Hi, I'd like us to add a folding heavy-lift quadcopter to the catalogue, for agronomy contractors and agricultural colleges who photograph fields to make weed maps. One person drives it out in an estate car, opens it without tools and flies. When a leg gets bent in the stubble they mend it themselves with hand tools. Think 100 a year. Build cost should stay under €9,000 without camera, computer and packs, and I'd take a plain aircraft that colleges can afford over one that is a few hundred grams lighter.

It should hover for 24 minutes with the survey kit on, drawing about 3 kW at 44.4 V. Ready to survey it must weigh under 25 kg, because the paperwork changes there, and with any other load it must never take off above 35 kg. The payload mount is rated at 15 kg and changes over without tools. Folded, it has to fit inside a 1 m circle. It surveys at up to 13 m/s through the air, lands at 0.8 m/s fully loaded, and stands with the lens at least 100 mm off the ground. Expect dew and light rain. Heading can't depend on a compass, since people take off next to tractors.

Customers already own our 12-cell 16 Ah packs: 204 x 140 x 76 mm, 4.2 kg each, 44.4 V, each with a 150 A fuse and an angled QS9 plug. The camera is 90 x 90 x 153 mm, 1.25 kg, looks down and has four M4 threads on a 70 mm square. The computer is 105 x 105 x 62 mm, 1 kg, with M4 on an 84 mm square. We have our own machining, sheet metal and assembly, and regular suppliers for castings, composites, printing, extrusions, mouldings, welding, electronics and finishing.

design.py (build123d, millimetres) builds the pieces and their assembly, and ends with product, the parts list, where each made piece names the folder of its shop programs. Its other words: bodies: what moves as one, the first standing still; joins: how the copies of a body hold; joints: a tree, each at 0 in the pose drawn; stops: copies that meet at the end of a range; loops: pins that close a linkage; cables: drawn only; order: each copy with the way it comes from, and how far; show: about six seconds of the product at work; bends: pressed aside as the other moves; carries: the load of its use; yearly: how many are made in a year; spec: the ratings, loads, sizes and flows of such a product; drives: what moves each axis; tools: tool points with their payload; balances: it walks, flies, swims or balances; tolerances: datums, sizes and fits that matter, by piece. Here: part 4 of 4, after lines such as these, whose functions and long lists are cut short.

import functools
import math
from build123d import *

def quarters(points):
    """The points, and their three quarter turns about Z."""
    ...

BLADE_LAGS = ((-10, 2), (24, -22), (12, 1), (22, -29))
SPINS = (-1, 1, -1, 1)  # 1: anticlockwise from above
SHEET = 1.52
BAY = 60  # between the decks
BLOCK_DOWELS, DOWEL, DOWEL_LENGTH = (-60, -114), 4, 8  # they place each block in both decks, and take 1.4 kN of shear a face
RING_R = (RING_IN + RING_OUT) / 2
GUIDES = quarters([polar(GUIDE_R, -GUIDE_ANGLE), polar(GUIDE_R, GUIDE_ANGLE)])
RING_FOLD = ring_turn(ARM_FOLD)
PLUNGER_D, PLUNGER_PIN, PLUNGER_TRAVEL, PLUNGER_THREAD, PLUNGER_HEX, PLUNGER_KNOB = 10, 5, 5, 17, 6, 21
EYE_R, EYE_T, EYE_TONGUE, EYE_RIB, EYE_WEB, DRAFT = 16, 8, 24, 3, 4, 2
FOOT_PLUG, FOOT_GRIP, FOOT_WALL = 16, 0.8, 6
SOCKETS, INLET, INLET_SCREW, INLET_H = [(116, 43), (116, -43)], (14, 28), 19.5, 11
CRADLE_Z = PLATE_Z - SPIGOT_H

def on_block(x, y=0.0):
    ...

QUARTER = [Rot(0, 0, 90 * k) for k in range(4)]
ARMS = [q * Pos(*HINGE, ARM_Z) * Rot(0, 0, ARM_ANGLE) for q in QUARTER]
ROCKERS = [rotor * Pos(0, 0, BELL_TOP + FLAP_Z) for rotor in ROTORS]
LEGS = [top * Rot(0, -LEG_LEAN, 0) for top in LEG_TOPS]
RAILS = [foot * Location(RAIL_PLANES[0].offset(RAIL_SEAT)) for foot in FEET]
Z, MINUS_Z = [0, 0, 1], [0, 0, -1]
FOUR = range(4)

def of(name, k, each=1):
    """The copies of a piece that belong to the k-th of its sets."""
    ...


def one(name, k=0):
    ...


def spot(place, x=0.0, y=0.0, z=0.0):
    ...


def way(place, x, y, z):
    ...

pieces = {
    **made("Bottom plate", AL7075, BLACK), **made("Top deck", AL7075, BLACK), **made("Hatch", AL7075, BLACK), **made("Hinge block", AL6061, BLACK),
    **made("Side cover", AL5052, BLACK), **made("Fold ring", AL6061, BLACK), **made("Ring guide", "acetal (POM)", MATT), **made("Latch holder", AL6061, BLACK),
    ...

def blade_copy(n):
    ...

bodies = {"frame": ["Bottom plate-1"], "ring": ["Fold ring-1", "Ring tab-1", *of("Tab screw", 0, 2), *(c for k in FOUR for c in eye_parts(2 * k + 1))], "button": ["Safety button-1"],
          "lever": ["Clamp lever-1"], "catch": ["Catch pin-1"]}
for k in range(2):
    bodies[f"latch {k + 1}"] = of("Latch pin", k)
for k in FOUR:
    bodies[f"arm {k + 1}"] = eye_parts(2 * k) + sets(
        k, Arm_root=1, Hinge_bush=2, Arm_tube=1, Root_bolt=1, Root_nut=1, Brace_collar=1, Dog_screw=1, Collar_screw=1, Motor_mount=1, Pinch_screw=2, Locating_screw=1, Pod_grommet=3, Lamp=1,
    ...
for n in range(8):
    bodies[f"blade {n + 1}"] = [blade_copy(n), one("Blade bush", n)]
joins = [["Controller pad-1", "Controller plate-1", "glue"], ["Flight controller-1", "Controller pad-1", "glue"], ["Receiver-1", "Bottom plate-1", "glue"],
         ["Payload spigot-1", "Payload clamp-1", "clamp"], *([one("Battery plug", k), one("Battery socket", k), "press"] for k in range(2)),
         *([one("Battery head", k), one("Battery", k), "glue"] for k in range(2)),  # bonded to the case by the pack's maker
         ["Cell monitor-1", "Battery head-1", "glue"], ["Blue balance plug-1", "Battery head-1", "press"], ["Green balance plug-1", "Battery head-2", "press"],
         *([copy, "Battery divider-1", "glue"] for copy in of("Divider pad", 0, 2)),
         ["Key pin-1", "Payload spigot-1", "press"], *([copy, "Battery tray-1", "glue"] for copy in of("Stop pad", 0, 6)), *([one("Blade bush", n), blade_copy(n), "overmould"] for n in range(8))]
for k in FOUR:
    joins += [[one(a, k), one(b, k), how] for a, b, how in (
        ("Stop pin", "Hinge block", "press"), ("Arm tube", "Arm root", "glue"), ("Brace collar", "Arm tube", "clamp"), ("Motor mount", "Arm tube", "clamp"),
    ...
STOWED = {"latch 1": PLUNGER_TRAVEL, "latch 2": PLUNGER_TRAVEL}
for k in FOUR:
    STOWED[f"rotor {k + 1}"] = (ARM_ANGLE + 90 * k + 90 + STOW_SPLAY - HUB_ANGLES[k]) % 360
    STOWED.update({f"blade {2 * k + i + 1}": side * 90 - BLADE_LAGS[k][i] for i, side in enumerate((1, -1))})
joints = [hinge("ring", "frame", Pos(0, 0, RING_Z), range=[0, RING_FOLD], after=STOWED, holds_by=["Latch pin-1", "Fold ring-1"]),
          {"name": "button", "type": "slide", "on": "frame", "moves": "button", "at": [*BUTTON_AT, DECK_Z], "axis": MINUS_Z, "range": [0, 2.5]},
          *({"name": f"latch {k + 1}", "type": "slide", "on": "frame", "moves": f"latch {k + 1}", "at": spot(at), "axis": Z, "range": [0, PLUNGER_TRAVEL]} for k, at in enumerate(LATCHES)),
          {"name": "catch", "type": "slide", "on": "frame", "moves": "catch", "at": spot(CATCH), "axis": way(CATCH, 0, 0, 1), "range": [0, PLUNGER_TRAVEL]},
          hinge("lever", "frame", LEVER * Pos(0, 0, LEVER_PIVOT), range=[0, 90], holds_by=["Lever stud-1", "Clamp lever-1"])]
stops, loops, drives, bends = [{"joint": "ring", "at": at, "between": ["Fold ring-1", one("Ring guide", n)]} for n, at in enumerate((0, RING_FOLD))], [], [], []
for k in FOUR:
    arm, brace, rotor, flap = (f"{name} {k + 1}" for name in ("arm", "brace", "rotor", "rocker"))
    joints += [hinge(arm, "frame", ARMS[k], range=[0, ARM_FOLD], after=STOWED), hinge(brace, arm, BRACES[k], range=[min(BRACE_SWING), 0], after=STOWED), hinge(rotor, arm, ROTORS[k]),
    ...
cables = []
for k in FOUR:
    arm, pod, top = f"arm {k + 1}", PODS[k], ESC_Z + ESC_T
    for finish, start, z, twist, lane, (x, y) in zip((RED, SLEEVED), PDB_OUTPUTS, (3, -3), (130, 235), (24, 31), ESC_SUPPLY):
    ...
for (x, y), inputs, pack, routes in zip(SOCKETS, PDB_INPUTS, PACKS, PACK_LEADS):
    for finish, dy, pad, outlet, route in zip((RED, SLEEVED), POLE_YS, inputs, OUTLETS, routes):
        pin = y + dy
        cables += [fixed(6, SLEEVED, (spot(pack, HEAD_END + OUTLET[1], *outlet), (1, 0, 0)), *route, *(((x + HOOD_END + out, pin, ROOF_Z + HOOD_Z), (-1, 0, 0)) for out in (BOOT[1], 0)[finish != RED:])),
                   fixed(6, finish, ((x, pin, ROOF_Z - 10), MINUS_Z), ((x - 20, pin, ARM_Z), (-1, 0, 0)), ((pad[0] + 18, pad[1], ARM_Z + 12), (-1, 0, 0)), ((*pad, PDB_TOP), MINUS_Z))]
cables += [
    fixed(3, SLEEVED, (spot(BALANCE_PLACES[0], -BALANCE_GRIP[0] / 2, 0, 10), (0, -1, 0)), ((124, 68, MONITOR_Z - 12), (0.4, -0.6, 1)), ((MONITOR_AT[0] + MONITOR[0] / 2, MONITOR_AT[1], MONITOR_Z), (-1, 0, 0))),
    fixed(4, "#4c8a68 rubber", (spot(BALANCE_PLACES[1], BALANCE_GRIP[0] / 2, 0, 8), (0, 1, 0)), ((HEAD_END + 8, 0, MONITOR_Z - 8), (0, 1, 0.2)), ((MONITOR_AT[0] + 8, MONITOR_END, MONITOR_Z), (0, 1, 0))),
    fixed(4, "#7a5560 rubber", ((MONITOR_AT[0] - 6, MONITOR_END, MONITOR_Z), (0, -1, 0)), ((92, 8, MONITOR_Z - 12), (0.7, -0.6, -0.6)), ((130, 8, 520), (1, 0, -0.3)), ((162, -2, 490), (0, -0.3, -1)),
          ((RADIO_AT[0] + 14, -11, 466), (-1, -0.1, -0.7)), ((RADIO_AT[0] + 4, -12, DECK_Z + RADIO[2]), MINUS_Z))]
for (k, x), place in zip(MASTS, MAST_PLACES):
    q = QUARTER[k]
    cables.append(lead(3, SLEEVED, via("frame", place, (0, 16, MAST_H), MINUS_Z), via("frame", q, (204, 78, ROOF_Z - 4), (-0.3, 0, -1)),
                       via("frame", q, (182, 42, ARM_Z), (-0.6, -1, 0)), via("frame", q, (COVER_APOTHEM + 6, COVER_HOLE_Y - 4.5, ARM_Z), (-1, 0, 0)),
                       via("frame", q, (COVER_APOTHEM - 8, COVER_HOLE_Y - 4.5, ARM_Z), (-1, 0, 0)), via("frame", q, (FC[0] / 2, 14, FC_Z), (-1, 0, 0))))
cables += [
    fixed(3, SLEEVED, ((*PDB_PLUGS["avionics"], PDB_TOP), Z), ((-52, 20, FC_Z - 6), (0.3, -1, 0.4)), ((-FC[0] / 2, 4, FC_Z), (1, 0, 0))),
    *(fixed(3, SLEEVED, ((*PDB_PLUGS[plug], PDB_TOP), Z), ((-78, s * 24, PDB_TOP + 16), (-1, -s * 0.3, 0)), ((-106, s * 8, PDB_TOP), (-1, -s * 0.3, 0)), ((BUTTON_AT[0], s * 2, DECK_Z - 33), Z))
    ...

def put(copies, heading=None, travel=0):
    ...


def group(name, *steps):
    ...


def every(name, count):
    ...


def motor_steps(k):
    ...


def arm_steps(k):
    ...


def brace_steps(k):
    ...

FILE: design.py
def propeller_steps(k):
    """The blades are a weighed pair, and the propeller is trimmed on a balancing stand to 10 g mm: an arm's first modes lie at 28 to 33 Hz, a sixth or more under the rotors' 40 to 67."""
    side, other, washers, bushes = way(ROCKERS[k], 0, 1, 0), way(ROCKERS[k], 0, -1, 0), of("Blade washer", k, 4), of("Flap bush", k, 2)
    pair = (2 * k, 2 * k + 1)
    return [*(group(f"blade {n + 1}", put(one("Blade bush", n)), put(blade_copy(n), Z, EYE_T + 2)) for n in pair),
            group(f"propeller {k + 1}", put(of("Hub rocker", k)), put(bushes[0], side, 10), put(bushes[1], other, 10), put(washers[::2], Z, 15), *(put(f"@blade {n + 1}", Z, 25) for n in pair),
                  put(washers[1::2], Z, 10), put(of("Hub cap", k), Z, 15), put(of("Blade bolt", k, 2), Z, 30), put(of("Pivot washer", k, 2), MINUS_Z, 15),
                  put(of("Blade nut", k, 2), MINUS_Z, 15)),
            put(of("Hub yoke", k), Z, 10), put(of("Hub screw", k, 4), Z, 40), put(of("Hub bumper", k, 2), Z, 30), put(f"@propeller {k + 1}", Z, 30), put(of("Flap pin", k), side, 55),
            put(of("Flap washer", k), other, 15), put(of("Flap nut", k), other, 15)]


def cover_steps(k):
    nuts = of("Cover nut", k, 12)
    return group(f"cover {k + 1}", put(of("Side cover", k)), put(nuts[:6], Z, 5), put(nuts[6:], MINUS_Z, 5), put(of("Grommet", k), way(QUARTER[k], 1, 0, 0), 10))


def rail_steps(k):
    """The rail rises into its saddle, and the next corner comes down on it."""
    next_corner = [put(one("Gear corner", k + 1), way(RAILS[k], 0, 1, 0), 45)] if k < 3 else []
    return [put(of("Rail", k), way(RAILS[k], 0, -1, 0), 45), *next_corner, put(of("Rail bolt", k, 2), way(RAILS[k], -1, 0, 0), 40), put(of("Rail nut", k, 2), way(RAILS[k], 1, 0, 0), 8)]


def leg_steps(k):
    along = way(LEGS[k], 0, 0, 1)
    return [put(of("Foot", k), way(LEGS[k], 0, 0, -1), FOOT_PLUG + 4), put(of("Leg", k), along, 45), put(of("Leg socket", k), along, 60),
            put(of("Leg bolt", k, 2), way(LEGS[k], 0, 1, 0), 45), put(of("Leg nut", k, 2), way(LEGS[k], 0, -1, 0), 12)]


order = [
    put("Gear corner-1"), *(step for k in FOUR for step in rail_steps(k)),
    *(step for k in FOUR for step in leg_steps(k)),
    *(group(f"block {k + 1}", put(of("Hinge block", k)), put(of("Stop pin", k), Z, 65), put(of("Block dowel", k, 4)[:2], MINUS_Z, 12),
            put(of("Block dowel", k, 4)[2:], Z, 12)) for k in FOUR),
    *(cover_steps(k) for k in FOUR),
    group("floor", put("Bottom plate-1"), put([f"@block {k + 1}" for k in FOUR], Z, 10), put(every("Belly screw", 12), MINUS_Z, 15), put(every("Bay post", 4), Z, 10),
          put(every("Hanger post", 4), MINUS_Z, 15), put(every("Board post", 4), Z, 10), put(every("Post screw", 4), MINUS_Z, 12), put("Grommet-5", Z, 10), put("Receiver-1", Z, 10),
          *(put(f"@cover {k + 1}", Z, 70) for k in FOUR), put(every("Lower cover screw", 16), MINUS_Z, 15)),
    put("@floor", Z, 50), put(every("Socket screw", 8), Z, 15), put(every("Socket nut", 8), MINUS_Z, 12), put(every("Flange screw", 8), MINUS_Z, 15),
    group("power board", put("Distribution board-1"), put(every("Arm fuse", 4), Z, 15), put(every("Fuse screw", 8), MINUS_Z, 20), put(every("Fuse nut", 8), Z, 15)),
    put("@power board", Z, 60), put(every("Stack post", 4), Z, 15), put("Controller plate-1", Z, 35),
    put(every("Stack screw", 4), Z, 15), put("Controller pad-1", Z, 35), put("Flight controller-1", Z, 35),
    group("deck", put("Top deck-1"), put("Fold ring-1", Z, 10), put("Ring tab-1", Z, 10), put(every("Tab screw", 2), Z, 15),
          *(put(one("Ring guide", n), [-x / RING_R, -y / RING_R, 0], 12) for n, (x, y) in enumerate(GUIDES)),
          put(every("Guide screw", 8), Z, 25), put(every("Guide nut", 8), MINUS_Z, 15), put(every("Latch holder", 2), Z, 15), put(every("Holder screw", 4), MINUS_Z, 15),
          *(put([one("Latch body", k), one("Latch pin", k)], Z, 30) for k in range(2)), put(every("Battery socket", 2), MINUS_Z, 20), put(every("Inlet screw", 4), Z, 15),
          put("Telemetry radio-1", Z, 10), put(every("Radio screw", 2), MINUS_Z, 15), put(["Safety switch-1", "Safety button-1"], Z, 40), put("Switch nut-1", MINUS_Z, 40)),
    put("@deck", Z, 60), put(every("Deck screw", 10), Z, 20), put(every("Upper cover screw", 24), Z, 20), put(every("Antenna mast", 2), Z, 15),
    *(step for k in FOUR for step in (*motor_steps(k), arm_steps(k), put(f"@arm {k + 1}", way(ARMS[k], 1, 0, 0), 70), put(of("Hinge pin", k), Z, 80),
                                     put(of("Hinge washer", k), MINUS_Z, 20), put(of("Hinge nut", k), MINUS_Z, 20))),
    put(every("Brace spacer", 8), Z, 10), *(step for k in FOUR for step in (*brace_steps(k), put(f"@brace {k + 1}", Z, 30))), put(every("Brace screw", 8), Z, 25),
    put(every("Satellite antenna", 2), Z, 15),

    group("quick release", put("Payload plate-1"), put("Payload clamp-1", MINUS_Z, 10), put(every("Clamp screw", 3), Z, 18), put(["Lever stud-1", "Clamp lever-1"], [0, 1, 0], 45),
          put(["Catch body-1", "Catch pin-1"], [0, -1, 0], 30), put(every("Buffer", 4), MINUS_Z, 15), put(every("Upper buffer nut", 4), Z, 12)),
    *(group(f"bar {k + 1}", put(of("Isolator bar", k)), put([one("Bump stop", n) for n in ends], Z, 22), put([one("Bump stop nut", n) for n in ends], MINUS_Z, 18))
      for k, ends in enumerate(((0, 3), (1, 2)))),
    group("isolator", put("@quick release"), put(["@bar 1", "@bar 2"], MINUS_Z, 15), put(every("Lower buffer nut", 4), MINUS_Z, 15)),
    put("@isolator", MINUS_Z, 40), put(every("Bar screw", 4), MINUS_Z, 18),
    group("payload", put("Payload cradle-1"), put("Payload spigot-1", Z, 10), put("Key pin-1", [1, 0, 0], 10), put(every("Spigot screw", 2), MINUS_Z, 25), put(["Camera-1", "Computer-1", "Rangefinder-1"], MINUS_Z, 20),
          put(every("Camera screw", 4) + every("Computer screw", 4) + every("Rangefinder screw", 2), Z, 15)),
    {**put("@payload", MINUS_Z, 40), "aside": {"Catch pin-1": [0, -PLUNGER_TRAVEL, 0]}},
    put("Hatch-1", Z, 10), put(every("Tray post", 4), Z, 15),  # once the leads of arms, antennas, battery sockets and payload are plugged in through the hatchway
    group("tray", put("Battery tray-1"), put("Battery divider-1", Z, 10), put("Carry handle-1", Z, 25), put(every("Divider screw", 2), MINUS_Z, 20), put(every("Battery pad", 4), Z, 25),
          put(every("Stop pad", 6) + every("Divider pad", 2), Z, 20)),
    put("@tray", Z, 50), put(every("Tray screw", 4), Z, 15),
    *(step for k in FOUR for step in propeller_steps(k)),
    *(put([one("Battery", k), one("Battery head", k)], Z, 80) for k in range(2)),
    *({"put": [copy], "in_place": "threaded"} for copy in every("Battery strap", 2) + every("Second battery strap", 2)),
    put("Cell monitor-1", Z, 10), put(["Blue balance plug-1", "Green balance plug-1"], [1, 0, 0], 10),
    *({"put": [one("Battery plug", k), one("Plug boot", k)], "path": [[0, 0, INLET_H + 2], [15, 0, 0], [0, 0, 110]]} for k in range(2)),
]


def spun(turns):
    return {f"rotor {k + 1}": STOWED[f"rotor {k + 1}"] * (turns >= 6) + 360 * turns * SPINS[k] for k in FOUR}


STRAIGHT = {f"blade {n + 1}": -BLADE_LAGS[n // 2][n % 2] for n in range(8)}
show = [{"move": {**STRAIGHT, **spun(1)}, "seconds": 1}, {"move": spun(6), "seconds": 2.5, "steady": True},
        {"move": {joint: at for joint, at in STOWED.items() if "rotor" not in joint}, "seconds": 0.8}, {"move": {"ring": RING_FOLD}, "seconds": 1.2}, {"move": {"ring": 0}, "seconds": 1}]

# Dowel holes are reamed through hardened bushes, in jigs that were bored as a set.
DOWEL_POSITION = 0.05
tolerances = {"Hinge block": {"features": [{"at": [x, 0, side * (BAY / 2 - 2)], "position": DOWEL_POSITION} for x in BLOCK_DOWELS for side in (1, -1)]},
              **{deck: {"features": [{"at": [*p, SHEET / 2], "position": DOWEL_POSITION} for p in quarters([on_block(x) for x in BLOCK_DOWELS])]} for deck in ("Top deck", "Bottom plate")}}

product = {
    "name": "Folding heavy-lift survey quadcopter", "yearly": 100, "balances": True,
    "pieces": pieces, "bodies": bodies, "joins": joins, "joints": joints, "stops": stops, "loops": loops, "bends": bends, "drives": drives,
    "tools": [{"on": "Payload spigot-1", "at": [0, 0, CRADLE_Z], "payload_kg": 15}], "carries": [{"on": ["Payload spigot-1"], "newtons": 150}],
    "tolerances": tolerances, "cables": cables, "order": order, "show": show,
    "spec": {"grams": 23000, "volts": 44.4, "watts": 3000, "run_hours": 0.4,  # estimates for hovering, ready to survey with two packs, camera and computer
             "loads": [{"on": one("Hub yoke", k), "newtons": 150, "way": Z, "at": spot(ROCKERS[k])} for k in FOUR]},
}
